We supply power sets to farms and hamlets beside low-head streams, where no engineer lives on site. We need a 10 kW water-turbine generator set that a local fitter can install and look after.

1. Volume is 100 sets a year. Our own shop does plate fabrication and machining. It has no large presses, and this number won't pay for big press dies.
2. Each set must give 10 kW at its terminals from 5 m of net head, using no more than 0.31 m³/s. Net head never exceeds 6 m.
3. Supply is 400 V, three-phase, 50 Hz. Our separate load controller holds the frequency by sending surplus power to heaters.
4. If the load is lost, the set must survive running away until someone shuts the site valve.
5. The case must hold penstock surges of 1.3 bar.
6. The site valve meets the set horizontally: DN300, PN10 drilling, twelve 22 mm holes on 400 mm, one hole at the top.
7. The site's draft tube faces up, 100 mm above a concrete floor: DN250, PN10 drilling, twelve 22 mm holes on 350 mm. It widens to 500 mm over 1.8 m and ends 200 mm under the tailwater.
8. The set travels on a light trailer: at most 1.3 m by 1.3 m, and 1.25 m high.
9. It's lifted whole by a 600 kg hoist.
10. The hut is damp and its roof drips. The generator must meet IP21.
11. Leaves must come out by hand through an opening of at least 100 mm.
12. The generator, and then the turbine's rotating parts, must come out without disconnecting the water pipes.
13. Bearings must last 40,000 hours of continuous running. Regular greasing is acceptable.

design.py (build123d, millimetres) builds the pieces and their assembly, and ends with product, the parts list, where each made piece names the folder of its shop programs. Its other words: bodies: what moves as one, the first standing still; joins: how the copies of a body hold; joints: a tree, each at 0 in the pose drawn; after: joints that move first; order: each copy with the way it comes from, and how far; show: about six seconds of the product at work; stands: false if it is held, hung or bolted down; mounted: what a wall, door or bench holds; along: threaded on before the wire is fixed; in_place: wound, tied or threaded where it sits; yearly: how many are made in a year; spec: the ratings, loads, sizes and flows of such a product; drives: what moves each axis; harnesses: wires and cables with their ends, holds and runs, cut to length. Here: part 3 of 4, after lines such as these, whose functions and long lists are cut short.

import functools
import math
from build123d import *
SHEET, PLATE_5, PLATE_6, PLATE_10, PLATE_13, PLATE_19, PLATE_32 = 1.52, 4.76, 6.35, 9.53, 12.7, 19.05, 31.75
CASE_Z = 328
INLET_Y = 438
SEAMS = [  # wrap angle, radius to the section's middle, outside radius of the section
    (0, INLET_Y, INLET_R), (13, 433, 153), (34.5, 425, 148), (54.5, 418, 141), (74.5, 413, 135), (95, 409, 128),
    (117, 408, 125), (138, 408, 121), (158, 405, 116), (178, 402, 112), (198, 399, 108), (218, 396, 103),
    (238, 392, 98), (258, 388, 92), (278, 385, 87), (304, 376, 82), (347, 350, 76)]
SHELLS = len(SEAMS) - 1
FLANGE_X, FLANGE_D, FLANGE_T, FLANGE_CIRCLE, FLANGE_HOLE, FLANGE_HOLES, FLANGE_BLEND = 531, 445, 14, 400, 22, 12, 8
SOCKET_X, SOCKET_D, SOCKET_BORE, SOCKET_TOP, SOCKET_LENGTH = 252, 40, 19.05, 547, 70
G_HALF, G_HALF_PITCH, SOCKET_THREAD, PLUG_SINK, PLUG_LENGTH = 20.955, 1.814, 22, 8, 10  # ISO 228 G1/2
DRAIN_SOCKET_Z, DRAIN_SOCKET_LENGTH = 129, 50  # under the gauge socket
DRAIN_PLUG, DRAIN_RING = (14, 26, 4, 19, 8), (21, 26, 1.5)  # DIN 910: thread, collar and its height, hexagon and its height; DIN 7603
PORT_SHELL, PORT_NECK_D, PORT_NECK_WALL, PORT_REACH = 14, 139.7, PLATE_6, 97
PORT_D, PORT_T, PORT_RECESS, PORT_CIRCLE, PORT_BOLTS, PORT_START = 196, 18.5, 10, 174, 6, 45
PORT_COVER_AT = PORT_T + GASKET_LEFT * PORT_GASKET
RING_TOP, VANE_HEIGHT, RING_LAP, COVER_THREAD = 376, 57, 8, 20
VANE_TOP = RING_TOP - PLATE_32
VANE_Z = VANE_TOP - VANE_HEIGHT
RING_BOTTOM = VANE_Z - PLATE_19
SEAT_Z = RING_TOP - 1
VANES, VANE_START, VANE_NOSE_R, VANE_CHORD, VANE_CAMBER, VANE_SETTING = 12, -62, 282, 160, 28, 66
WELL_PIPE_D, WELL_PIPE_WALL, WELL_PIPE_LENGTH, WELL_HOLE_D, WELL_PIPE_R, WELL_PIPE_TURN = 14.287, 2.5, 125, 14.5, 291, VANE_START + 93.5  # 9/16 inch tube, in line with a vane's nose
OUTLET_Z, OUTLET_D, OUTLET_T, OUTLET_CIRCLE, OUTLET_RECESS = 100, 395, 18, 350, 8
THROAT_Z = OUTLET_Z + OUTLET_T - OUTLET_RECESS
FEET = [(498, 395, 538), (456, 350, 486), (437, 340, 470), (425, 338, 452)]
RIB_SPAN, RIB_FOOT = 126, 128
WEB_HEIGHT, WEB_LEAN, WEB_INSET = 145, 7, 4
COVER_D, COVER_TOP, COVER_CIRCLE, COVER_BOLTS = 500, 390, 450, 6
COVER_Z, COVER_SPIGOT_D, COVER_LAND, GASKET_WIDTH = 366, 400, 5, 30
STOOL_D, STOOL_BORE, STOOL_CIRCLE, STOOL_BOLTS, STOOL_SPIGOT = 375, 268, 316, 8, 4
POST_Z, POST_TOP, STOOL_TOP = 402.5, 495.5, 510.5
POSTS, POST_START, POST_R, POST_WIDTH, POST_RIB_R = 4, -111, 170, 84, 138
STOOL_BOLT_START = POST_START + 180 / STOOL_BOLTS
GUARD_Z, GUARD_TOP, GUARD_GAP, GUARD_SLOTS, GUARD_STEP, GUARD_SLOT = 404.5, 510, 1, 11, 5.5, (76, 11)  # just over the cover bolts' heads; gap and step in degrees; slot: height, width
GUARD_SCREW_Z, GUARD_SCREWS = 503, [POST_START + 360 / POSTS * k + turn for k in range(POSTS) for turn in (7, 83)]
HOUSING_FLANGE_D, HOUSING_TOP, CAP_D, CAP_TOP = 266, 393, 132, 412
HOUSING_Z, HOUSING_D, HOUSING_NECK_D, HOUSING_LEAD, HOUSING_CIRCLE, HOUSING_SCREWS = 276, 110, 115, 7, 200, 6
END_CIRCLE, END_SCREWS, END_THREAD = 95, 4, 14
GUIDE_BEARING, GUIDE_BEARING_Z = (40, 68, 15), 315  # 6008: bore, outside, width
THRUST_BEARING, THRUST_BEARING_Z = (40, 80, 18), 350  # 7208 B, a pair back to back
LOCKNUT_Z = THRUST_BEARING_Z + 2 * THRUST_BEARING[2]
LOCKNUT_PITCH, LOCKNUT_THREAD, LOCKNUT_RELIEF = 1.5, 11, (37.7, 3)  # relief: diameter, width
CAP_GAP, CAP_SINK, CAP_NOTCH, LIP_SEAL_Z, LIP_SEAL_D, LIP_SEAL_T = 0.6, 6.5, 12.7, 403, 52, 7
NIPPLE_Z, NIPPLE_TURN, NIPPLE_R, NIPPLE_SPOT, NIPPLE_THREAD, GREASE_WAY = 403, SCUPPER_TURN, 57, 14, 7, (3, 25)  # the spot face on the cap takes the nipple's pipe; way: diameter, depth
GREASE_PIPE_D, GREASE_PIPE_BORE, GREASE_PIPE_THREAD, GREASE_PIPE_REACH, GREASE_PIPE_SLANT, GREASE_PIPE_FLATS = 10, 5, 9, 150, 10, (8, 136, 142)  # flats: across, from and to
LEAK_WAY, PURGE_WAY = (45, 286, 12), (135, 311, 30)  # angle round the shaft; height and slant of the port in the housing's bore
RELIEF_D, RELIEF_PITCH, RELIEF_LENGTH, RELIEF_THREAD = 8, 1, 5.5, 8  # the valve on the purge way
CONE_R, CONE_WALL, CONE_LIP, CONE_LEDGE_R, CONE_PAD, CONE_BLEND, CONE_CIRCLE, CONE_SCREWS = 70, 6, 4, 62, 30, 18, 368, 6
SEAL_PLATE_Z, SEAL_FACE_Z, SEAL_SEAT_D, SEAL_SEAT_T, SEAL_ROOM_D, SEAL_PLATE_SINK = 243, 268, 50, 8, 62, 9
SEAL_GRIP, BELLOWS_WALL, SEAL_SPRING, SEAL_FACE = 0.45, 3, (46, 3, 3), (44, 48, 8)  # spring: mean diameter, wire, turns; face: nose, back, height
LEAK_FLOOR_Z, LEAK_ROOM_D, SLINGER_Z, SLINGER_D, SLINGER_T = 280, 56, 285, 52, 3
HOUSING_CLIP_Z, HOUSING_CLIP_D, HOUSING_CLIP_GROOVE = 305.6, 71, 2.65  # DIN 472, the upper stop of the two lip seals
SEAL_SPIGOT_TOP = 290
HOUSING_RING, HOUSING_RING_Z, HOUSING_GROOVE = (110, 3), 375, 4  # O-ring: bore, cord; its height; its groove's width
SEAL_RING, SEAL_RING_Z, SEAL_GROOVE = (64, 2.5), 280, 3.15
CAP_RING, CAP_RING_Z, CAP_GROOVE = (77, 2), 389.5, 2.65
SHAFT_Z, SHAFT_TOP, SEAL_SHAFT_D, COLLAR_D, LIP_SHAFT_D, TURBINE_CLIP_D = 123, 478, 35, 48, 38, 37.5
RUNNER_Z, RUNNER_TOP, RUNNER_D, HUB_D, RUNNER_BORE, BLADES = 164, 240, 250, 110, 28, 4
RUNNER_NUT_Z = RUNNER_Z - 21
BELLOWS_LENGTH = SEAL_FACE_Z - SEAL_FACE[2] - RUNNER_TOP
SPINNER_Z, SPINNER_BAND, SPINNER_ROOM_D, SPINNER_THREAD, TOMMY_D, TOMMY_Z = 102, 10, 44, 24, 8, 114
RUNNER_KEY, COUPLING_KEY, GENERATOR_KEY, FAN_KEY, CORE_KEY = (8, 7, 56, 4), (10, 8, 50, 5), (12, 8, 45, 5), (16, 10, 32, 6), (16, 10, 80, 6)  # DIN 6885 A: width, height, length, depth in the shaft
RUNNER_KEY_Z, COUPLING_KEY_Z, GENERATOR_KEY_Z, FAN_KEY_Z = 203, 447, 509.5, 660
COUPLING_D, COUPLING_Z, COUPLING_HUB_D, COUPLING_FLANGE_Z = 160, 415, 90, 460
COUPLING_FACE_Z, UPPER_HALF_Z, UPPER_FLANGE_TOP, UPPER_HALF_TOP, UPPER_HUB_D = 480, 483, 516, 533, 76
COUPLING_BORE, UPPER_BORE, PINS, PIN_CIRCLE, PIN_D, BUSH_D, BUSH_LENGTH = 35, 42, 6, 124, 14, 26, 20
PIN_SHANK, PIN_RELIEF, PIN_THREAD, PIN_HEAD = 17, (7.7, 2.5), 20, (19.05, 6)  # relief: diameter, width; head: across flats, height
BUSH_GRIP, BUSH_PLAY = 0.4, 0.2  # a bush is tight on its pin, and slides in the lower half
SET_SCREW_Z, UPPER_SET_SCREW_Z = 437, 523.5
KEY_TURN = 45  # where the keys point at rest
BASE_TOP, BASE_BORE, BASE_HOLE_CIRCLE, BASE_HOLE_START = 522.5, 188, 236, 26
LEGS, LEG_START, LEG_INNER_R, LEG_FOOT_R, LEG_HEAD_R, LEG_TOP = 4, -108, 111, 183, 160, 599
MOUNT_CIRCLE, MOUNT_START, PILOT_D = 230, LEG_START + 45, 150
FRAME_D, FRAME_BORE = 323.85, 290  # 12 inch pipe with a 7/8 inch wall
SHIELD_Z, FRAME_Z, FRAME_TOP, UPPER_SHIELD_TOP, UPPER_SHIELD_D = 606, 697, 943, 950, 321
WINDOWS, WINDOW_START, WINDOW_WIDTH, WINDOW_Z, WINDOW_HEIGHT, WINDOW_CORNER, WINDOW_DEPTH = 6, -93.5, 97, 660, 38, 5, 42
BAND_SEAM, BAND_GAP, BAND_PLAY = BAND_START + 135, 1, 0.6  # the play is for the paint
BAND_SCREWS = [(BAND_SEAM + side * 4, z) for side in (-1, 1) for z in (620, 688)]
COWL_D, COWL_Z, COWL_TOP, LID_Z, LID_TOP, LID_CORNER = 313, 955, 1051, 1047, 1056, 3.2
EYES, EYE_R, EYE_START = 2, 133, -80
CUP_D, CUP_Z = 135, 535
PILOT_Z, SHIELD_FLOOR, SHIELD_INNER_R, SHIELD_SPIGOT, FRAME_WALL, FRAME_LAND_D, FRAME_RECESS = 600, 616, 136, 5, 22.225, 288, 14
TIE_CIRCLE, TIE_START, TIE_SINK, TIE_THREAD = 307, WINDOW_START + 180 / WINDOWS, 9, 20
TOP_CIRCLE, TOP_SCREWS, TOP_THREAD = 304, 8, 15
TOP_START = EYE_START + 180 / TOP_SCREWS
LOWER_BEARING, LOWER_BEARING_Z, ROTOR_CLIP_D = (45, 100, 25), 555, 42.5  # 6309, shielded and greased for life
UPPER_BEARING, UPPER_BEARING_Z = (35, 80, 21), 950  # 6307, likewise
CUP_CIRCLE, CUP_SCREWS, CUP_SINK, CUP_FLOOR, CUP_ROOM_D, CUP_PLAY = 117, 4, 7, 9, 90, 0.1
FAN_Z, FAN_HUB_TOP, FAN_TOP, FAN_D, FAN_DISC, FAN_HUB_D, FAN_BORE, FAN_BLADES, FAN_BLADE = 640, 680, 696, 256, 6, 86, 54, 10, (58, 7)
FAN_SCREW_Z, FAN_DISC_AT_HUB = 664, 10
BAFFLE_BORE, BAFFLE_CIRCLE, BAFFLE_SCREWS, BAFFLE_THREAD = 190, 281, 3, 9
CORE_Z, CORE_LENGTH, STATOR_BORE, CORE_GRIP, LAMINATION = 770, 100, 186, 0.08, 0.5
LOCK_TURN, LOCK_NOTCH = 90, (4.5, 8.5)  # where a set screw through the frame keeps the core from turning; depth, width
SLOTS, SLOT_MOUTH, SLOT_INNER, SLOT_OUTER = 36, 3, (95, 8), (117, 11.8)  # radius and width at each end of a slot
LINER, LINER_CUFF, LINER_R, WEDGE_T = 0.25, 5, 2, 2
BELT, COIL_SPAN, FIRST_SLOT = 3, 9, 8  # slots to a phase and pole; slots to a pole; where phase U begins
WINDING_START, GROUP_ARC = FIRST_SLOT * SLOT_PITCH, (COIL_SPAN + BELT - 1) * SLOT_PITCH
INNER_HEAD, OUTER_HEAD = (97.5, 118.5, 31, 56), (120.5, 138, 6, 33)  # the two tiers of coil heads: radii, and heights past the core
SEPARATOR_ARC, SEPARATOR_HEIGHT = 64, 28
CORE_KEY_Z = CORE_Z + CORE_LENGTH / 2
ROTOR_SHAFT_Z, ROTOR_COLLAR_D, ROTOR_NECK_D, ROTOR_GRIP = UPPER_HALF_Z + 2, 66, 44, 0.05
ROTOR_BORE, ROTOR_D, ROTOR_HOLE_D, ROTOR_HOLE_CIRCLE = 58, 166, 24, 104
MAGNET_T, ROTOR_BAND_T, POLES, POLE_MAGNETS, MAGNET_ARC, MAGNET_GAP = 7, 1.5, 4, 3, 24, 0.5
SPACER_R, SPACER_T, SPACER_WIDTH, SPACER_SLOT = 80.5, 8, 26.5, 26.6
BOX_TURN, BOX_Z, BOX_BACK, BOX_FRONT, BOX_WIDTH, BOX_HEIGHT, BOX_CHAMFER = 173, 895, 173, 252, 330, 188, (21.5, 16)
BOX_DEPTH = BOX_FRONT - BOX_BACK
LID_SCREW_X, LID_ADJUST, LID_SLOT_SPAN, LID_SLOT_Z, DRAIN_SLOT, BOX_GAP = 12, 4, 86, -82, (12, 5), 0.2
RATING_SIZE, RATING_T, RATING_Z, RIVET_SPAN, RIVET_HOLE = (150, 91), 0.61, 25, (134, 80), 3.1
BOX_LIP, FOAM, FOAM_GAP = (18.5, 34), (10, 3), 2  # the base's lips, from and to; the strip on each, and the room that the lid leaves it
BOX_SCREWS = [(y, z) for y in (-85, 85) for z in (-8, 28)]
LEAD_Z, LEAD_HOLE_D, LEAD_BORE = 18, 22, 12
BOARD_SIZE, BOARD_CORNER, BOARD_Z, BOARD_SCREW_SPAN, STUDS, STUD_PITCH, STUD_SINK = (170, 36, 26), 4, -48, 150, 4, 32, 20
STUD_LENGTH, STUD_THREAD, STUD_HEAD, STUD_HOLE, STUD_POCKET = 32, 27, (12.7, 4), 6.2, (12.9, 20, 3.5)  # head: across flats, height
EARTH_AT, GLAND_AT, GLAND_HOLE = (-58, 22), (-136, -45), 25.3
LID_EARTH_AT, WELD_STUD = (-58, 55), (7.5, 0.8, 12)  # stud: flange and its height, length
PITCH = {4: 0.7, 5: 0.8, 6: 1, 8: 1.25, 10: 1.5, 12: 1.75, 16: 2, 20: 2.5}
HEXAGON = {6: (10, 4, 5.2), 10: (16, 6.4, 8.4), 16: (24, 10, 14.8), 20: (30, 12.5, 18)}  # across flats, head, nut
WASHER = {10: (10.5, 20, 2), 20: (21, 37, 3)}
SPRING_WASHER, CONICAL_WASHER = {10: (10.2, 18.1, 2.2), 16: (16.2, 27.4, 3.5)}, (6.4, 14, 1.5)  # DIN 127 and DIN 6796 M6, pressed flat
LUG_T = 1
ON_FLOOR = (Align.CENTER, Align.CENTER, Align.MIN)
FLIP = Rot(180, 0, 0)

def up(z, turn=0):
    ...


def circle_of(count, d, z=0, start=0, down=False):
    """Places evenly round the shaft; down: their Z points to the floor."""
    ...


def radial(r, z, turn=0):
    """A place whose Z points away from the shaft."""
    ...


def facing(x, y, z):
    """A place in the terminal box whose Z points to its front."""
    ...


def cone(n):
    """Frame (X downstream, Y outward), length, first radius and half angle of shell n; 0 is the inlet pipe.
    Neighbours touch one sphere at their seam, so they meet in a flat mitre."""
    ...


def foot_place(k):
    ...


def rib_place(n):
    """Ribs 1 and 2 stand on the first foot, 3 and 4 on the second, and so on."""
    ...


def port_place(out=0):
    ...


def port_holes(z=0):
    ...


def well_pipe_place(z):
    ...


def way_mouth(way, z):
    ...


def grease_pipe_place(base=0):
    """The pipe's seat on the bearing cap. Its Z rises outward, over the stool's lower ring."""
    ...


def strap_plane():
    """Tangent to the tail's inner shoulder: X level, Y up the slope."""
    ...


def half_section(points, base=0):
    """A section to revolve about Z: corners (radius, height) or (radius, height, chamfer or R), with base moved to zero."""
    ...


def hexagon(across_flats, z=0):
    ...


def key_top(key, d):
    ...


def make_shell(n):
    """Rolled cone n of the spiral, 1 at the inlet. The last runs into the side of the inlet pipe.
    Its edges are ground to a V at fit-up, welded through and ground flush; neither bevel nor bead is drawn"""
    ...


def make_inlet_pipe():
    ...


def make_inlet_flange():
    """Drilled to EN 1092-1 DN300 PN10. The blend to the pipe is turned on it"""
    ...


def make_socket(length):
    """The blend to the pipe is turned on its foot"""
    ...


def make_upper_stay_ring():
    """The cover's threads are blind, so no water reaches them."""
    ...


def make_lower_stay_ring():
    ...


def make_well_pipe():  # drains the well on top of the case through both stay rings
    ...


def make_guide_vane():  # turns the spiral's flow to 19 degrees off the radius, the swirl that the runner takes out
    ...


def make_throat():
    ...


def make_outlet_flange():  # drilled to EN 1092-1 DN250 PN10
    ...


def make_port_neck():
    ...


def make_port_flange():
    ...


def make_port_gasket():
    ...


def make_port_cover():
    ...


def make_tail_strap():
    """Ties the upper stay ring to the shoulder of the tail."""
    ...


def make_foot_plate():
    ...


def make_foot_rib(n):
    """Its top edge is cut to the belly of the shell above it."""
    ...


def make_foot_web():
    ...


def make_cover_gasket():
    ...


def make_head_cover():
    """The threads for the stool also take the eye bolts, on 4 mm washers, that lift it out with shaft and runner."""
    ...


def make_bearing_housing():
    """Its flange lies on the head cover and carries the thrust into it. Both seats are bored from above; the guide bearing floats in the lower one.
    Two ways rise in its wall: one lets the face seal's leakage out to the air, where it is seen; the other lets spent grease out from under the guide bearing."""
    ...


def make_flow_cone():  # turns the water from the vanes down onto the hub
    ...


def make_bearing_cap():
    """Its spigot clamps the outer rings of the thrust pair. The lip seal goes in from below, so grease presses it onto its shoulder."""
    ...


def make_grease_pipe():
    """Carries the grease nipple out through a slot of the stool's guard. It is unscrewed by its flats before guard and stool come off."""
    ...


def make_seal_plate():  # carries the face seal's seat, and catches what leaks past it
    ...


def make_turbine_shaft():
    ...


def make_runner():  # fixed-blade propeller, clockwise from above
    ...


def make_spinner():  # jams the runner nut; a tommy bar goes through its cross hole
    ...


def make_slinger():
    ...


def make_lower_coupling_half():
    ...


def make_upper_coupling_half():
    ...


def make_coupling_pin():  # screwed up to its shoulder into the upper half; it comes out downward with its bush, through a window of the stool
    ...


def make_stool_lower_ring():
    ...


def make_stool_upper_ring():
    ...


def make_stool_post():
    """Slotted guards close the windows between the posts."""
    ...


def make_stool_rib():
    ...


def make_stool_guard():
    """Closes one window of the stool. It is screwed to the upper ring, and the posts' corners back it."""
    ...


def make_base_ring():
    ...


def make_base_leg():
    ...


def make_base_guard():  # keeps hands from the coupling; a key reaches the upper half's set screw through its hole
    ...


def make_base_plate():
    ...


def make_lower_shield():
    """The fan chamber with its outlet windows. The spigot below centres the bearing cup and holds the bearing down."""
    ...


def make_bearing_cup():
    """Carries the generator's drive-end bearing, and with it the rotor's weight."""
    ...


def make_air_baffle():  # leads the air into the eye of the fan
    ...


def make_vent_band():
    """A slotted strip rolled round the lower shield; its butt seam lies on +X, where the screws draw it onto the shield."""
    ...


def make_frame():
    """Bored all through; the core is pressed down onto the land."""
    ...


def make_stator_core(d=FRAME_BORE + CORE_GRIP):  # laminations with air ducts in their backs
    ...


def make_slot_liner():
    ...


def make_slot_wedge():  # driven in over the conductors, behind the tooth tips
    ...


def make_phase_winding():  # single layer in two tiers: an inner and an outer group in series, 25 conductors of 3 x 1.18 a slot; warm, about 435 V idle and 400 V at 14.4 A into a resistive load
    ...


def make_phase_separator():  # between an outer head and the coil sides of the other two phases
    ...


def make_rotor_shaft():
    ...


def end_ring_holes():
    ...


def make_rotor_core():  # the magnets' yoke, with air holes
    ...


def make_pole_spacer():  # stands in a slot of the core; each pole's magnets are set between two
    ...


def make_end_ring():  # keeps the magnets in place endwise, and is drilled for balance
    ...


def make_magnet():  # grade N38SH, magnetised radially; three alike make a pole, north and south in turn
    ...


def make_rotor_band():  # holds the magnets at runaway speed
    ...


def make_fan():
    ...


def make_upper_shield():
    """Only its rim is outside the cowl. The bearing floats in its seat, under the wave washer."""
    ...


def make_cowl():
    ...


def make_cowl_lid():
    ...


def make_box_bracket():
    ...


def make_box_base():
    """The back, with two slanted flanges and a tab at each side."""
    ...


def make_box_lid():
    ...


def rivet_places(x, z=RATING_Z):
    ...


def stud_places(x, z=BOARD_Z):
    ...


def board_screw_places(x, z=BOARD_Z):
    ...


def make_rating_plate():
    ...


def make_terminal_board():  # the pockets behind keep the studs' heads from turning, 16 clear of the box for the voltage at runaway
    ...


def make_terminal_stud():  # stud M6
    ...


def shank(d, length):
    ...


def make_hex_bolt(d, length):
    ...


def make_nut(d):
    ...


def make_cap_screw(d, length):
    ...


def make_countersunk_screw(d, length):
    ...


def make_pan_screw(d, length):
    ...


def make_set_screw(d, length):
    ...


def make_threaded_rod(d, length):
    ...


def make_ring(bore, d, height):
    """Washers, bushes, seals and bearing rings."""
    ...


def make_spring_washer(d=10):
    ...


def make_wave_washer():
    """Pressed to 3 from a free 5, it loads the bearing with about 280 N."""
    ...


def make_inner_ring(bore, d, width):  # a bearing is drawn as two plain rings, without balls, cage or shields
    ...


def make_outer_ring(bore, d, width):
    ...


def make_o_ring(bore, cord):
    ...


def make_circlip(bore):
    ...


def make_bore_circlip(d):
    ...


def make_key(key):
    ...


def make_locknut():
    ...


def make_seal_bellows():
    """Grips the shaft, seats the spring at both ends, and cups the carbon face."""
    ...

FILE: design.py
def make_seal_spring():
    """Ends ground. Pressed to this length from a free 32, it closes the faces with 65 N."""
    (d, wire, turns), length = SEAL_SPRING, BELLOWS_LENGTH - 2 * BELLOWS_WALL
    with BuildPart() as spring:
        with BuildLine():
            coil = Helix(length / turns, length, d / 2)
        with BuildSketch(Plane(coil @ 0, z_dir=coil % 0)):
            Circle(wire / 2)
        sweep(is_frenet=True)
        Box(2 * d, 2 * d, length, align=ON_FLOOR, mode=Mode.INTERSECT)
    return spring.part


def make_seal_face():
    (nose, back, height), bore = SEAL_FACE, SEAL_SHAFT_D / 2 + 1
    with BuildPart() as face:
        revolve(half_section([(bore, 0), (back / 2, 0), (back / 2, height - 2, 0.5), (nose / 2, height - 2), (nose / 2, height), (bore, height)]), Axis.Z)
    return face.part


def make_lip_seal(shaft, d, t):
    """Its open side, which faces what it holds back, is at Z = 0."""
    r, rim = shaft / 2 - 0.4, d / 2 + 0.15
    with BuildPart() as seal:
        revolve(half_section([(r, 0.5), (r + 3, 0.5), (r + 3, t - 2.5), (rim - 2, t - 2.5), (rim - 2, 0), (rim, 0), (rim, t, 0.8), (r + 1.5, t)]), Axis.Z)
    return seal.part


def make_grease_nipple():
    with BuildPart() as nipple:
        revolve(half_section([(0, -5.5), (3, -5.5, 0.5), (3, 3), (2.2, 5), (3.25, 7.5), (2, 10), (0, 10)]), Axis.Z)
        extrude(hexagon(7), 3)
    return nipple.part


def make_relief_valve():
    """Opens at 0.1 bar, and keeps water and dirt out."""
    with BuildPart() as valve:
        revolve(shank(RELIEF_D, RELIEF_LENGTH), Axis.Z)
        extrude(hexagon(9), 5)
        revolve(half_section([(0, 5), (3, 5), (3, 7, 0.5), (0, 7)]), Axis.Z)
    return valve.part


def make_plug():  # its taper thread, which seals with tape, is drawn parallel
    with BuildPart() as plug:
        revolve(shank(G_HALF, PLUG_LENGTH), Axis.Z)
        extrude(hexagon(10), -5, mode=Mode.SUBTRACT)
    return plug.part


def make_drain_plug():
    length, collar, t, flats, head = DRAIN_PLUG
    with BuildPart() as plug:
        revolve(shank(G_HALF, length), Axis.Z)
        Cylinder(collar / 2, t, align=ON_FLOOR)
        extrude(hexagon(flats, t), head)
    return plug.part


@functools.cache
def make_eye_bolt():
    """DIN 580 M16. The two lift the generator or the whole set in a sling, and their rings lie in its plane."""
    with BuildPart() as eye:
        revolve(half_section([(0, -27), (8, -27, 1), (8, 0), (17.5, 0), (17.5, 5), (10.5, 12), (0, 12)]), Axis.Z)
        with Locations(Pos(0, 0, 32) * Rot(90, 0, 0)):
            Torus(24.5, 7)
    return eye.part


@functools.cache
def make_rivet():
    grip = SHEET + RATING_T
    with BuildPart() as rivet:
        with BuildSketch(Plane.XZ):
            with BuildLine():
                Polyline((2.65, 0), (1.5, 0), (1.5, -grip), (2.65, -grip))
                RadiusArc((2.65, -grip), (0, -grip - 1.8), 2.86)
                Line((0, -grip - 1.8), (0, 1.8))
                RadiusArc((0, 1.8), (2.65, 0), 2.86)
            make_face()
        revolve(axis=Axis.Z)
    return rivet.part


@functools.cache
def make_clinch_nut():
    with BuildPart() as nut:
        revolve(half_section([(2.5, -0.9), (3.2, -0.9), (3.2, 0), (4.35, 0), (4.35, 2), (2.5, 2)]), Axis.Z)
    return nut.part


def make_weld_stud():
    flange, t, length = WELD_STUD
    with BuildPart() as stud:
        revolve(half_section([(0, 0), (flange / 2, 0), (flange / 2, t), (3, t), (3, length, 0.6), (0, length)]), Axis.Z)
    return stud.part


def make_lid_seal():
    with BuildPart() as strip:
        Box(FOAM[0], BOX_WIDTH - 3 * SHEET, FOAM[1], align=ON_FLOOR)
    return strip.part


def make_lead_bush():
    """Lines the hole from the box's back through the frame."""
    length, r = BOX_BACK + SHEET - FRAME_BORE / 2, LEAD_HOLE_D / 2 + 0.4
    with BuildPart() as bush:
        revolve(half_section([(LEAD_BORE / 2, -length, 1), (r, -length, 1), (r, 0), (r + 4, 0), (r + 4, 3, 1), (LEAD_BORE / 2, 3, 1)]), Axis.Z)
    return bush.part


def make_gland():
    """M25 x 1.5."""
    with BuildPart() as gland:
        revolve(half_section([(0, -10), (12.5, -10, 0.8), (12.5, 0), (12.5, 20), (13.5, 20), (13.5, 27, 3), (0, 27)]), Axis.Z)
        extrude(hexagon(30), 5)
        extrude(hexagon(29, 11), 10)
        Hole(8)
    return gland.part


def make_gland_nut():
    with BuildPart() as nut:
        extrude(hexagon(30), 5)
        Hole(12.5)
    return nut.part


PORT_SEATS = [port_place(PORT_COVER_AT + PLATE_13) * p for p in port_holes()]
BOLT_SEATS = {  # of the M10 bolts, each locked by a spring washer
    "port": [p * up(WASHER[10][2]) for p in PORT_SEATS],
    "stool": circle_of(STOOL_BOLTS, STOOL_CIRCLE, POST_Z, STOOL_BOLT_START),
    "base": circle_of(STOOL_BOLTS, STOOL_CIRCLE, BASE_TOP, STOOL_BOLT_START),
    "mount": circle_of(LEGS, MOUNT_CIRCLE, LEG_TOP, MOUNT_START, down=True)}
DRAIN_SOCKET = Pos(SOCKET_X, -INLET_Y, DRAIN_SOCKET_Z) * FLIP
BOX = up(BOX_Z, BOX_TURN) * Pos(BOX_BACK, 0, 0)
BOARD_FRONT = SHEET + BOARD_SIZE[2]
LUG_X = BOARD_FRONT + HEXAGON[6][2]
LID_STUD = BOX * facing(BOX_DEPTH - SHEET, *LID_EARTH_AT) * FLIP
EARTH_LUGS = [BOX * facing(SHEET + HEXAGON[6][2], *EARTH_AT), LID_STUD * up(WELD_STUD[1])]
TERMINALS = [p * up(LUG_T) for p in [*(BOX * stud for stud in stud_places(LUG_X)), *EARTH_LUGS]]
SEPARATOR_ZS = (CORE_Z + CORE_LENGTH + OUTER_HEAD[2], CORE_Z - OUTER_HEAD[2] - SEPARATOR_HEIGHT)
SEPARATOR_START = WINDING_START + 180 + (GROUP_ARC - SEPARATOR_ARC) / 2
PIN_START = KEY_TURN + 180 / PINS
MAGNET_TURNS = [KEY_TURN + 360 / POLES * (p + 0.5) + MAGNET_ARC * (m - POLE_MAGNETS / 2) + MAGNET_GAP / 2 for p in range(POLES) for m in range(POLE_MAGNETS)]


def copies(piece, places):
    return [place * piece for place in places]


def locked_bolts(seats, length=30):
    return copies(make_hex_bolt(10, length), [seat * up(SPRING_WASHER[10][2]) for seat in seats])


def key_at(key, d, z):
    return radial(d / 2 - key[3], z, KEY_TURN) * make_key(key)


def set_screw_at(key, d, z, length):
    return radial(key_top(key, d) + length, z, KEY_TURN) * make_set_screw(8, length)


if __name__ == "__main__":
    assembly = Compound(children=[
        up(RING_BOTTOM) * make_lower_stay_ring(),  # Lower stay ring-1
        up(VANE_TOP) * make_upper_stay_ring(),  # Upper stay ring-1
        *copies(make_guide_vane(), [p * Rot(0, 0, -90 - VANE_SETTING) for p in circle_of(VANES, 2 * VANE_NOSE_R, VANE_Z, VANE_START)]),  # Guide vane
        well_pipe_place(RING_TOP - WELL_PIPE_LENGTH) * make_well_pipe(),  # Well pipe-1
        up(THROAT_Z) * make_throat(),  # Throat-1
        up(OUTLET_Z) * make_outlet_flange(),  # Outlet flange-1
        cone(1)[0].location * make_shell(1),  # Shell 1-1
        cone(2)[0].location * make_shell(2),  # Shell 2-1
        cone(3)[0].location * make_shell(3),  # Shell 3-1
        cone(4)[0].location * make_shell(4),  # Shell 4-1
        cone(5)[0].location * make_shell(5),  # Shell 5-1
        cone(6)[0].location * make_shell(6),  # Shell 6-1
        cone(7)[0].location * make_shell(7),  # Shell 7-1
        cone(8)[0].location * make_shell(8),  # Shell 8-1
        cone(9)[0].location * make_shell(9),  # Shell 9-1
        cone(10)[0].location * make_shell(10),  # Shell 10-1
        cone(11)[0].location * make_shell(11),  # Shell 11-1
        cone(12)[0].location * make_shell(12),  # Shell 12-1
        cone(13)[0].location * make_shell(13),  # Shell 13-1
        cone(14)[0].location * make_shell(14),  # Shell 14-1
        cone(15)[0].location * make_shell(15),  # Shell 15-1
        cone(16)[0].location * make_shell(16),  # Shell 16-1
        cone(0)[0].location * make_inlet_pipe(),  # Inlet pipe-1
        facing(FLANGE_X, -INLET_Y, CASE_Z) * make_inlet_flange(),  # Inlet flange-1
        Pos(SOCKET_X, -INLET_Y, SOCKET_TOP - SOCKET_LENGTH) * make_socket(SOCKET_LENGTH),  # Gauge socket-1
        Pos(SOCKET_X, -INLET_Y, SOCKET_TOP - PLUG_SINK) * make_plug(),  # Gauge plug-1
        DRAIN_SOCKET * up(-DRAIN_SOCKET_LENGTH) * make_socket(DRAIN_SOCKET_LENGTH),  # Drain socket-1
        DRAIN_SOCKET * make_ring(*DRAIN_RING),  # Drain ring-1
        DRAIN_SOCKET * up(DRAIN_RING[2]) * make_drain_plug(),  # Drain plug-1
        port_place() * make_port_neck(),  # Port neck-1
        port_place() * make_port_flange(),  # Port flange-1
        port_place(PORT_T) * make_port_gasket(),  # Port gasket-1
        port_place(PORT_COVER_AT) * make_port_cover(),  # Port cover-1
        *copies(make_ring(*WASHER[10]), PORT_SEATS),  # Port plain washer
        *copies(make_spring_washer(), BOLT_SEATS["port"]),  # Port washer
        *locked_bolts(BOLT_SEATS["port"]),  # Port bolt
        strap_plane().location * make_tail_strap(),  # Tail strap-1
        *copies(make_foot_plate(), [foot_place(k) for k in range(len(FEET))]),  # Foot plate
        *copies(make_foot_web(), [foot_place(k) * Pos(WEB_INSET - RIB_FOOT / 2, 0, PLATE_19) * Rot(0, -WEB_LEAN, 0) for k in range(len(FEET))]),  # Foot web
        rib_place(1) * make_foot_rib(1),  # Foot rib 1-1
        rib_place(2) * make_foot_rib(2),  # Foot rib 2-1
        rib_place(3) * make_foot_rib(3),  # Foot rib 3-1
        rib_place(4) * make_foot_rib(4),  # Foot rib 4-1
        rib_place(5) * make_foot_rib(5),  # Foot rib 5-1
        rib_place(6) * make_foot_rib(6),  # Foot rib 6-1
        rib_place(7) * make_foot_rib(7),  # Foot rib 7-1
        rib_place(8) * make_foot_rib(8),  # Foot rib 8-1

        up(SEAT_Z) * make_cover_gasket(),  # Cover gasket-1
        up(COVER_Z) * make_head_cover(),  # Head cover-1
        *copies(make_spring_washer(16), circle_of(COVER_BOLTS, COVER_CIRCLE, COVER_TOP)),  # Cover washer
        *copies(make_hex_bolt(16, 35), circle_of(COVER_BOLTS, COVER_CIRCLE, COVER_TOP + SPRING_WASHER[16][2])),  # Cover bolt
        up(HOUSING_Z) * make_bearing_housing(),  # Bearing housing-1
        up(HOUSING_RING_Z) * make_o_ring(*HOUSING_RING),  # Housing O-ring-1
        *copies(make_countersunk_screw(8, 16), circle_of(HOUSING_SCREWS, HOUSING_CIRCLE, HOUSING_TOP)),  # Housing screw
        up(VANE_TOP) * make_flow_cone(),  # Flow cone-1
        *copies(make_countersunk_screw(8, 30), circle_of(CONE_SCREWS, CONE_CIRCLE, VANE_TOP, down=True)),  # Cone screw
        up(SHAFT_Z, KEY_TURN) * make_turbine_shaft(),  # Turbine shaft-1
        up(GUIDE_BEARING_Z) * make_inner_ring(*GUIDE_BEARING),  # Guide bearing inner-1
        up(GUIDE_BEARING_Z) * make_outer_ring(*GUIDE_BEARING),  # Guide bearing outer-1
        up(GUIDE_BEARING_Z) * make_circlip(TURBINE_CLIP_D),  # Turbine circlip-1
        up(HOUSING_CLIP_Z) * make_bore_circlip(HOUSING_CLIP_D),  # Housing circlip-1
        *[up(THRUST_BEARING_Z + k * THRUST_BEARING[2]) * make_inner_ring(*THRUST_BEARING) for k in range(2)],  # Thrust bearing inner
        *[up(THRUST_BEARING_Z + k * THRUST_BEARING[2]) * make_outer_ring(*THRUST_BEARING) for k in range(2)],  # Thrust bearing outer
        up(LOCKNUT_Z) * make_locknut(),  # Locknut-1
        up(LOCKNUT_Z) * make_bearing_cap(),  # Bearing cap-1
        up(CAP_RING_Z) * make_o_ring(*CAP_RING),  # Cap O-ring-1
        *copies(make_cap_screw(6, 25), circle_of(END_SCREWS, END_CIRCLE, CAP_TOP - CAP_SINK)),  # Cap screw
        up(LIP_SEAL_Z) * make_lip_seal(LIP_SHAFT_D, LIP_SEAL_D, LIP_SEAL_T),  # Lip seal-1
        grease_pipe_place() * make_grease_pipe(),  # Grease pipe-1
        grease_pipe_place() * up(GREASE_PIPE_REACH) * make_grease_nipple(),  # Grease nipple-1
        way_mouth(PURGE_WAY, HOUSING_TOP) * make_relief_valve(),  # Grease relief valve-1
        *copies(make_lip_seal(*GUIDE_BEARING[:2], LIP_SEAL_T), [up(SEAL_SPIGOT_TOP + 2 * LIP_SEAL_T) * FLIP, up(SEAL_SPIGOT_TOP)]),  # Lower lip seal
        up(SLINGER_Z) * make_slinger(),  # Slinger-1
        up(SEAL_PLATE_Z) * make_seal_plate(),  # Seal plate-1
        up(SEAL_RING_Z) * make_o_ring(*SEAL_RING),  # Seal plate O-ring-1
        *copies(make_cap_screw(6, 35), circle_of(END_SCREWS, END_CIRCLE, SEAL_PLATE_Z + SEAL_PLATE_SINK, down=True)),  # Seal plate screw
        up(SEAL_FACE_Z) * make_ring(SEAL_SHAFT_D + 2, SEAL_SEAT_D - 5, SEAL_SEAT_T),  # Seal seat-1
        up(SEAL_FACE_Z) * make_ring(SEAL_SEAT_D - 5, SEAL_SEAT_D + 1.2, SEAL_SEAT_T),  # Seal cup-1
        up(RUNNER_TOP) * make_seal_bellows(),  # Seal bellows-1
        up(RUNNER_TOP + BELLOWS_WALL) * make_seal_spring(),  # Seal spring-1
        up(RUNNER_TOP + BELLOWS_LENGTH) * make_seal_face(),  # Seal face-1
        key_at(RUNNER_KEY, RUNNER_BORE, RUNNER_KEY_Z),  # Runner key-1
        up(RUNNER_Z, KEY_TURN) * make_runner(),  # Runner-1
        up(RUNNER_Z - WASHER[20][2]) * make_ring(*WASHER[20]),  # Runner washer-1
        up(RUNNER_NUT_Z) * make_nut(20),  # Runner nut-1
        up(SPINNER_Z) * make_spinner(),  # Spinner-1

        key_at(COUPLING_KEY, COUPLING_BORE, COUPLING_KEY_Z),  # Coupling key-1
        up(COUPLING_Z, KEY_TURN) * make_lower_coupling_half(),  # Lower coupling half-1
        set_screw_at(COUPLING_KEY, COUPLING_BORE, SET_SCREW_Z, 20),  # Long set screw-1
        *copies(make_coupling_pin(), circle_of(PINS, PIN_CIRCLE, UPPER_HALF_Z, PIN_START, down=True)),  # Coupling pin
        *copies(make_ring(PIN_D - BUSH_GRIP, BUSH_D - BUSH_PLAY, BUSH_LENGTH), circle_of(PINS, PIN_CIRCLE, COUPLING_FACE_Z, PIN_START, down=True)),  # Coupling bush
        up(UPPER_HALF_Z, KEY_TURN) * make_upper_coupling_half(),  # Upper coupling half-1
        key_at(GENERATOR_KEY, UPPER_BORE, GENERATOR_KEY_Z),  # Generator key-1
        set_screw_at(GENERATOR_KEY, UPPER_BORE, UPPER_SET_SCREW_Z, 10),  # Set screw-1
        up(COVER_TOP, STOOL_BOLT_START) * make_stool_lower_ring(),  # Stool lower ring-1
        *copies(make_stool_post(), circle_of(POSTS, 2 * POST_R, POST_Z, POST_START)),  # Stool post
        *copies(make_stool_rib(), circle_of(POSTS, 2 * POST_RIB_R, POST_Z, POST_START)),  # Stool rib
        up(POST_TOP, STOOL_BOLT_START) * make_stool_upper_ring(),  # Stool upper ring-1
        *copies(make_spring_washer(), BOLT_SEATS["stool"]),  # Stool washer
        *locked_bolts(BOLT_SEATS["stool"], 25),  # Stool bolt
        *copies(make_stool_guard(), circle_of(POSTS, 0, GUARD_Z, POST_START + GUARD_GAP / 2)),  # Stool guard
        *[radial(STOOL_D / 2 + SHEET, GUARD_SCREW_Z, turn) * make_pan_screw(5, 10) for turn in GUARD_SCREWS],  # Guard screw
        up(STOOL_TOP) * make_base_ring(),  # Base ring-1
        *copies(make_base_leg(), circle_of(LEGS, 2 * LEG_INNER_R, BASE_TOP, LEG_START)),  # Base leg
        up(BASE_TOP, KEY_TURN) * make_base_guard(),  # Base guard-1
        up(LEG_TOP, MOUNT_START) * make_base_plate(),  # Base plate-1
        *copies(make_spring_washer(), BOLT_SEATS["base"]),  # Base washer
        *locked_bolts(BOLT_SEATS["base"], 25),  # Base bolt
        *copies(make_spring_washer(), BOLT_SEATS["mount"]),  # Mount washer
        *locked_bolts(BOLT_SEATS["mount"]),  # Mount bolt

        up(SHIELD_Z) * make_lower_shield(),  # Lower shield-1

        up(SHIELD_Z, BAND_SEAM) * Pos(-BAND_PLAY / 2, 0, 0) * make_vent_band(),  # Vent band-1
        *[radial(FRAME_D / 2 + SHEET, z, turn) * make_pan_screw(5, 10) for turn, z in BAND_SCREWS],  # Band screw
        up(FRAME_Z) * make_frame(),  # Frame-1
        *copies(make_cap_screw(8, 100), circle_of(WINDOWS, TIE_CIRCLE, SHIELD_Z + TIE_SINK, TIE_START, down=True)),  # Lower shield screw
        up(CORE_Z) * make_stator_core(),  # Stator core-1
        radial(FRAME_BORE / 2 - LOCK_NOTCH[0] + 20, CORE_KEY_Z, LOCK_TURN) * make_set_screw(8, 20),  # Long set screw-2
        *copies(make_slot_liner(), circle_of(SLOTS, 0, CORE_Z - LINER_CUFF)),  # Slot liner
        *copies(make_slot_wedge(), circle_of(SLOTS, 2 * SLOT_INNER[0], CORE_Z - LINER_CUFF)),  # Slot wedge
        *copies(make_phase_winding(), circle_of(3, 0, CORE_Z + CORE_LENGTH / 2, WINDING_START)),  # Phase winding
        *copies(make_phase_separator(), [p for z in SEPARATOR_ZS for p in circle_of(3, 0, z, SEPARATOR_START)]),  # Phase separator
        up(ROTOR_SHAFT_Z, KEY_TURN) * make_rotor_shaft(),  # Rotor shaft-1
        key_at(CORE_KEY, ROTOR_BORE, CORE_KEY_Z),  # Core key-1
        up(CORE_Z, KEY_TURN) * make_rotor_core(),  # Rotor core-1
        *copies(make_pole_spacer(), circle_of(POLES, 2 * SPACER_R, CORE_Z, KEY_TURN)),  # Pole spacer
        *copies(make_magnet(), [up(CORE_Z, turn) for turn in MAGNET_TURNS]),  # Magnet
        up(CORE_Z) * make_rotor_band(),  # Rotor band-1
        *copies(make_end_ring(), [up(z, KEY_TURN) for z in (CORE_Z + CORE_LENGTH, CORE_Z - PLATE_5)]),  # End ring
        *[up(CORE_Z, KEY_TURN) * p * up(PLATE_5) * make_cap_screw(5, 12) for p in end_ring_holes()],  # End ring screw
        key_at(FAN_KEY, FAN_BORE, FAN_KEY_Z),  # Fan key-1
        up(FAN_Z, KEY_TURN) * make_fan(),  # Fan-1
        set_screw_at(FAN_KEY, FAN_BORE, FAN_SCREW_Z, 10),  # Set screw-2
        up(FRAME_Z + SHIELD_SPIGOT, WINDOW_START) * make_air_baffle(),  # Air baffle-1
        *copies(make_pan_screw(4, 8), circle_of(BAFFLE_SCREWS, BAFFLE_CIRCLE, FRAME_Z + SHIELD_SPIGOT + SHEET, WINDOW_START)),  # Baffle screw
        up(CUP_Z) * make_bearing_cup(),  # Bearing cup-1
        *copies(make_cap_screw(6, 70), circle_of(CUP_SCREWS, CUP_CIRCLE, CUP_Z + CUP_SINK, down=True)),  # Cup screw
        up(LOWER_BEARING_Z) * make_inner_ring(*LOWER_BEARING),  # Lower bearing inner-1
        up(LOWER_BEARING_Z) * make_outer_ring(*LOWER_BEARING),  # Lower bearing outer-1
        up(LOWER_BEARING_Z) * make_circlip(ROTOR_CLIP_D),  # Rotor circlip-1
        up(UPPER_BEARING_Z) * make_inner_ring(*UPPER_BEARING),  # Upper bearing inner-1
        up(UPPER_BEARING_Z) * make_outer_ring(*UPPER_BEARING),  # Upper bearing outer-1
        up(UPPER_BEARING_Z + UPPER_BEARING[2]) * make_wave_washer(),  # Wave washer-1
        up(FRAME_TOP, EYE_START) * make_upper_shield(),  # Upper shield-1
        *copies(make_countersunk_screw(6, 20), circle_of(TOP_SCREWS, TOP_CIRCLE, UPPER_SHIELD_TOP, TOP_START)),  # Upper shield screw
        up(COWL_Z, BAND_SEAM) * make_cowl(),  # Cowl-1
        up(LID_Z, EYE_START) * make_cowl_lid(),  # Cowl lid-1
        *copies(make_eye_bolt(), circle_of(EYES, 2 * EYE_R, LID_TOP, EYE_START)),  # Eye bolt

        BOX * make_box_bracket(),  # Box bracket-1
        BOX * make_box_base(),  # Box base-1
        *[BOX * facing(SHEET, *at) * make_pan_screw(6, 8) for at in BOX_SCREWS],  # Box screw
        *[BOX * Pos(LID_SCREW_X, side * (BOX_WIDTH / 2 - 2 * SHEET), 0) * Rot(side * 90, 0, 0) * make_clinch_nut() for side in (-1, 1)],  # Clinch nut
        BOX * facing(SHEET, 0, LEAD_Z) * make_lead_bush(),  # Lead bush-1
        BOX * Pos(SHEET, 0, BOARD_Z) * make_terminal_board(),  # Terminal board-1
        *[BOX * p * make_pan_screw(5, 35) for p in board_screw_places(BOARD_FRONT)],  # Board screw
        *copies(make_terminal_stud(), [BOX * p for p in stud_places(SHEET + STUD_SINK)]),  # Terminal stud
        BOX * facing(30 - PLATE_6, *EARTH_AT) * make_threaded_rod(6, 30),  # Earth stud-1
        *[BOX * p * make_nut(6) for p in [*stud_places(BOARD_FRONT), facing(SHEET, *EARTH_AT)]],  # Stud nut
        *copies(make_ring(*CONICAL_WASHER), TERMINALS),  # Terminal washer
        *[p * up(CONICAL_WASHER[2]) * make_nut(6) for p in TERMINALS],  # Terminal nut
        BOX * facing(0, *GLAND_AT) * FLIP * make_gland(),  # Cable gland-1
        BOX * facing(SHEET, *GLAND_AT) * make_gland_nut(),  # Gland nut-1
        *[BOX * side * Pos((BOX_CHAMFER[0] + BOX_LIP[1]) / 2, 0, BOX_HEIGHT / 2 - SHEET - FOAM_GAP) * make_lid_seal() for side in (Location(), FLIP)],  # Lid seal
        BOX * make_box_lid(),  # Box lid-1
        LID_STUD * make_weld_stud(),  # Lid earth stud-1
        *[BOX * Pos(LID_SCREW_X, side * BOX_WIDTH / 2, 0) * Rot(-side * 90, 0, 0) * make_pan_screw(5, 10) for side in (-1, 1)],  # Lid screw
        BOX * Pos(BOX_DEPTH, 0, RATING_Z) * make_rating_plate(),  # Rating plate-1
        *[BOX * p * make_rivet() for p in rivet_places(BOX_DEPTH + RATING_T)],  # Rivet
    ])


# ---- Product ----

YELLOW, DARK, STEEL = "#f0a51e paint", "#3d2a26 paint", "mild steel S235"
ABOVE, BELOW = [0, 0, 1], [0, 0, -1]
BOX_OUT = list(Vector(1, 0, 0).rotate(Axis.Z, BOX_TURN))


def outward(turn):
    return list(Vector(1, 0, 0).rotate(Axis.Z, turn))


def each(name, count):
    return [f"{name}-{k + 1}" for k in range(count)]


def made(material, finish, *names, **more):
    return {name: {"folder": name.lower().replace(" ", "_"), "material": material, "finish": finish, **more} for name in names}


def bought(article, *names, **more):
    return {name: {"bought": article, **more} for name in names}


def thread(male, d, pitch, z0, z1, x=0, y=0):
    return {"male": male, "d": d, "pitch": pitch, "from": [x, y, z0], "to": [x, y, z1]}


def put(what, way=None, travel=60):
    return {"put": [what] if isinstance(what, str) else what, **({"from": list(way), "travel": travel} if way else {})}


def through_windows(name, count, start, way):
    """Washers and bolts that are brought in from the side, over or under their holes."""
    return [{"put": [copy], "path": [list(Vector(way) * 33), list(Vector(outward(start + 360 / count * k)) * 90)]}
            for kind in ("washer", "bolt") for k, copy in enumerate(each(f"{name} {kind}", count))]


def pin_in(k):
    """Pin k comes with its bush through the nearest window of the stool, and up through the lower half."""
    turn, pitch = PIN_START + 360 / PINS * (k - 1), 360 / POSTS
    window = POST_START + pitch * ((turn - POST_START) // pitch + 0.5)
    return {"put": [f"@pin {k}"], "path": [[0, 0, COUPLING_FLANGE_Z - UPPER_HALF_Z - PIN_SHANK - 1], list(Vector(outward(window)) * 200), [0, 0, 100]]}


def guard_in(k):
    """Guard k comes in over the case and under the terminal box, then down beside the stool and onto it."""
    way = Vector(outward(POST_START + 360 / POSTS * (k - 0.5)))
    return {"put": [f"Stool guard-{k}"], "path": [list(way * 60), [0, 0, 90], list(way * 150)]}


def in_box(x, y, z):
    return list((BOX * Pos(x, y, z)).position)


def shell_over(n):
    """The copy that foot rib n is welded to."""
    at = rib_place(n).position
    wrap = (-90 - math.degrees(math.atan2(at.Y, at.X))) % 360
    return "Inlet pipe-1" if wrap > SEAMS[-1][0] else f"Shell {sum(wrap > seam[0] for seam in SEAMS)}-1"


def phase_in(slot):
    """The phases take turns round the stator, a belt of slots each."""
    return WINDINGS[(slot - FIRST_SLOT) // BELT % 3]


def on_phase(k, r, z, turn):
    """A place over the upper heads, so far round from the first slot of phase k. Its Y points anticlockwise."""
    return Plane(up(CORE_Z + CORE_LENGTH + z, WINDING_START + 120 * k + turn) * Pos(r, 0, 0))


def lead_end(k, at, way):
    """A lead is hard soldered to the wire's end, and leaves the head at a slant. way: 1 anticlockwise, -1 clockwise."""
    place = on_phase(k, *at)
    return {"on": WINDINGS[k], "by": "solder", "at": list(place.origin), "out": list((2 * way * place.y_dir + place.z_dir).normalized())}


def lacings(name, at, ties, way):
    return {f"{name} {n + 1}": {"by": "tape", "on": WINDINGS[k], "at": list(on_phase(k, *at, turn).origin), "along": list(way * on_phase(k, *at, turn).y_dir)}
            for n, (k, turn) in enumerate(ties)}


WINDINGS = each("Phase winding", 3)
SHELL_COPIES = [f"Shell {n + 1}-1" for n in range(SHELLS)]
RIBS = range(1, 2 * len(FEET) + 1)
PORT_OUT = cone(PORT_SHELL)[0].y_dir
GREASE_OUT = Plane(grease_pipe_place()).z_dir
FACE_SEAL = "mechanical face seal 35, carbon on silicon carbide, seat to EN 12756"
SEAL_HEAD = ["Seal bellows-1", "Seal spring-1", "Seal face-1"]
ANGULAR_BEARING = "angular contact ball bearing 7208 B, 40 x 80 x 18"
PHASES = [("U", "brown", 105), ("V", "black", 85), ("W", "grey", 85), ("N", "blue", 105)]  # net, colour, free length in the box

product = {
    "name": "Vertical spiral-case micro hydro turbine generator, 10 kW",
    "yearly": 100,
    "pieces": {
        **made(STEEL, YELLOW, "Lower stay ring", "Upper stay ring", "Well pipe", "Throat", "Outlet flange", *[f"Shell {n + 1}" for n in range(SHELLS)], "Inlet pipe", "Inlet flange",
               "Port neck", "Port flange", "Port cover", "Tail strap", "Foot plate", "Foot web", *[f"Foot rib {n}" for n in RIBS],
               "Head cover", "Stool lower ring", "Stool post", "Stool upper ring", "Base ring", "Base leg", "Base plate", "Frame"),
        **made(STEEL, YELLOW, "Box bracket", threads=[{"male": False, "d": 6, "pitch": PITCH[6], "from": [0, *EARTH_AT], "to": [-PLATE_6, *EARTH_AT]}]),
        **made(STEEL, YELLOW, "Gauge socket", threads=[thread(False, G_HALF, G_HALF_PITCH, SOCKET_LENGTH, SOCKET_LENGTH - SOCKET_THREAD)]),
        **made(STEEL, YELLOW, "Drain socket", threads=[thread(False, G_HALF, G_HALF_PITCH, DRAIN_SOCKET_LENGTH, DRAIN_SOCKET_LENGTH - SOCKET_THREAD)]),
        **made("cast steel", YELLOW, "Guide vane"),
        **made("steel DC01", YELLOW, "Vent band", "Cowl", "Cowl lid", "Box base", "Box lid", "Stool guard", "Base guard"),
        **made(STEEL, YELLOW, "Grease pipe", threads=[  # tube 10 x 2.5
               thread(True, GREASE_PIPE_D, PITCH[10], 0, -GREASE_PIPE_THREAD),
               thread(False, 6, PITCH[6], GREASE_PIPE_REACH, GREASE_PIPE_REACH - NIPPLE_THREAD)]),
        **made("cast iron", YELLOW, "Lower shield", inside=DARK),
        **made("cast iron", YELLOW, "Upper shield"),
        **made("cast iron", DARK, "Bearing housing", "Flow cone", "Lower coupling half", "Upper coupling half", "Bearing cup"),
        **made("steel DC01", DARK, "Air baffle"),
        **made(STEEL, DARK, "Bearing cap", "Stool rib"),  # the stool's inside stays in primer
        **made("steel C45", "blackened steel", "Coupling pin", threads=[thread(True, 10, PITCH[10], -PIN_RELIEF[1], -PIN_SHANK)]),
        **made("stainless steel 420", "stainless steel", "Turbine shaft", threads=[
               thread(True, 20, PITCH[20], 0, RUNNER_Z - 2 - SHAFT_Z),
               thread(True, 40, LOCKNUT_PITCH, LOCKNUT_Z - SHAFT_Z, LOCKNUT_Z + LOCKNUT_THREAD - SHAFT_Z)]),
        **made("stainless steel 304", "stainless steel", "Runner", "Seal plate", "Rating plate"),
        **made("bronze CuSn12", "bronze", "Spinner", threads=[thread(False, 20, PITCH[20], RUNNER_NUT_Z - SPINNER_Z, RUNNER_NUT_Z - SPINNER_Z - SPINNER_THREAD)]),
        **made("rubber EPDM", "black rubber", "Cover gasket", "Port gasket"),
        **made("rubber NBR", "black rubber", "Slinger"),
        **made("electrical steel M400-50A", "steel", "Stator core"),
        **made("aramid paper", "#e8e0c8 plastic", "Slot liner", "Phase separator"),
        **made("G10 laminate", "#b9c27a plastic", "Slot wedge", "Pole spacer"),
        **made("copper winding", "copper", "Phase winding"),
        **made("steel C45", "steel", "Rotor shaft"),
        **made(STEEL, "steel", "Rotor core"),
        **made("magnet NdFeB", "nickel", "Magnet"),
        **made("insulation winding", "#c9b870 plastic", "Rotor band"),  # resin-bonded glass banding tape
        **made("aluminium 5052-H32", "aluminium", "End ring"),
        **made("aluminium A356", DARK, "Fan"),
        **made("phenolic laminate", "#5a3520 plastic", "Terminal board"),
        **made("brass C360", "brass", "Terminal stud", threads=[thread(True, 6, PITCH[6], STUD_LENGTH - STUD_THREAD, STUD_LENGTH)]),
        **bought("ISO4017 M16x35", "Cover bolt", finish=YELLOW),
        **bought("ISO4017 M10x30", "Port bolt", "Mount bolt", finish=YELLOW),
        **bought("ISO4017 M10x25", "Stool bolt", "Base bolt", finish=YELLOW),
        **bought("ISO7089 M10", "Port plain washer", finish=YELLOW),
        **bought("ISO10642 M8x16", "Housing screw", finish=DARK),
        **bought("ISO10642 M8x30", "Cone screw", finish="stainless steel"),
        **bought("ISO4762 M6x35", "Seal plate screw", finish="stainless steel"),
        **bought("ISO7089 M20", "Runner washer", finish="stainless steel"),
        **bought("ISO4032 M20", "Runner nut", finish="stainless steel"),
        **bought("ISO4762 M6x25", "Cap screw"),
        **bought("ISO4762 M5x12", "End ring screw"),
        **bought("ISO4762 M8x100", "Lower shield screw"),
        **bought("ISO4762 M6x70", "Cup screw"),
        **bought("ISO7045 M4x8", "Baffle screw"),
        **bought("ISO10642 M6x20", "Upper shield screw"),
        **bought("ISO4026 M8x20", "Long set screw"),
        **bought("ISO4026 M8x10", "Set screw"),
        **bought("ISO7045 M5x10", "Band screw", "Lid screw", "Guard screw"),
        **bought("ISO7045 M6x8", "Box screw"),
        **bought("ISO7045 M5x35", "Board screw"),
        **bought("ROD M6x30", "Earth stud", finish="brass"),
        **bought("ISO4032 M6", "Stud nut", "Terminal nut", finish="brass"),
        **bought("conical spring washer DIN 6796 M6", "Terminal washer", material="spring steel", finish="zinc steel", grams=1.4),
        **bought("spring washer DIN 127 B M10", "Port washer", "Stool washer", "Base washer", "Mount washer", material="spring steel", finish=YELLOW, grams=3),
        **bought("spring washer DIN 127 B M16", "Cover washer", material="spring steel", finish=YELLOW, grams=9),
        **bought("sealing ring DIN 7603 A 21 x 26", "Drain ring", material="copper ETP", finish="copper", grams=2),
        **bought("weld stud ISO 13918 PT M6 x 12", "Lid earth stud", material=STEEL, finish="steel", grams=3, threads=[thread(True, 6, PITCH[6], *WELD_STUD[1:])]),
        **bought("self-adhesive EPDM foam strip 10 x 3", "Lid seal", material="foam", finish="black rubber", grams=2),
        **bought("CLINCH M5", "Clinch nut"),
        **bought("RIVET 3x2.13", "Rivet", finish="stainless steel"),
        **bought("BEARING 6008", "Guide bearing inner", "Guide bearing outer"),
        **bought(ANGULAR_BEARING, "Thrust bearing inner", material="bearing steel 100Cr6", finish="steel", grams=130),
        **bought(ANGULAR_BEARING, "Thrust bearing outer", material="bearing steel 100Cr6", finish="steel", grams=240),
        **bought("BEARING 6309", "Lower bearing inner", "Lower bearing outer"),
        **bought("BEARING 6307", "Upper bearing inner", "Upper bearing outer"),
        **bought("wave spring washer 79 x 70 x 0.8, free height 5, for bearing preload", "Wave washer", material="spring steel", finish="blackened steel", grams=7, flexible=True),
        **bought("bearing locknut KM8, M40 x 1.5, self-locking", "Locknut", material="steel C45", finish="steel", grams=85, threads=[thread(False, 40, 1.5, 0, 9)]),
        **bought("circlip DIN 471 40 x 1.75", "Turbine circlip", material="spring steel", finish="blackened steel", grams=6, flexible=True),
        **bought("circlip DIN 472 68 x 2.5", "Housing circlip", material="spring steel", finish="blackened steel", grams=22, flexible=True),
        **bought("circlip DIN 471 45 x 1.75", "Rotor circlip", material="spring steel", finish="blackened steel", grams=8, flexible=True),
        **bought("ORING 110x3", "Housing O-ring"),
        **bought("ORING 77x2", "Cap O-ring"),
        **bought("ORING 64x2.5", "Seal plate O-ring"),
        **bought("rotary shaft lip seal 38 x 52 x 7 NBR", "Lip seal", material="rubber NBR", finish="black rubber", grams=14),
        **bought("rotary shaft lip seal 40 x 68 x 7 NBR, stainless garter", "Lower lip seal", material="rubber NBR", finish="black rubber", grams=26),
        **bought(FACE_SEAL, "Seal seat", material="ceramic SiC", finish="dark grey plastic", grams=25),
        **bought(FACE_SEAL, "Seal bellows", material="rubber EPDM", finish="black rubber", grams=18),
        **bought(FACE_SEAL, "Seal spring", material="stainless steel 304", finish="stainless steel", grams=20),
        **bought(FACE_SEAL, "Seal face", material="carbon graphite", finish="black plastic", grams=10),
        **bought(FACE_SEAL, "Seal cup", material="rubber EPDM", finish="black rubber", grams=4),
        **{name: {"bought": "parallel key DIN 6885 A {} x {} x {}".format(*key), "material": "steel C45", "finish": "steel", "grams": round(key[0] * key[1] * key[2] * 0.0075)}
           for name, key in (("Coupling key", COUPLING_KEY), ("Generator key", GENERATOR_KEY), ("Fan key", FAN_KEY), ("Core key", CORE_KEY))},
        **bought("parallel key DIN 6885 A {} x {} x {}, A4".format(*RUNNER_KEY), "Runner key", material="stainless steel 316", finish="stainless steel", grams=24),
        **bought("rubber bush for pin couplings 14 x 26 x 20", "Coupling bush", material="rubber NBR", finish="black rubber", grams=9),
        **bought("grease nipple DIN 71412 A M6", "Grease nipple", material="free-cutting steel 11SMnPb30", finish="zinc steel", grams=3, threads=[thread(True, 6, 1, 0, -5.5)]),
        **bought("grease relief fitting M8 x 1", "Grease relief valve", material="free-cutting steel 11SMnPb30", finish="zinc steel", grams=4, threads=[thread(True, RELIEF_D, RELIEF_PITCH, 0, -RELIEF_LENGTH)]),
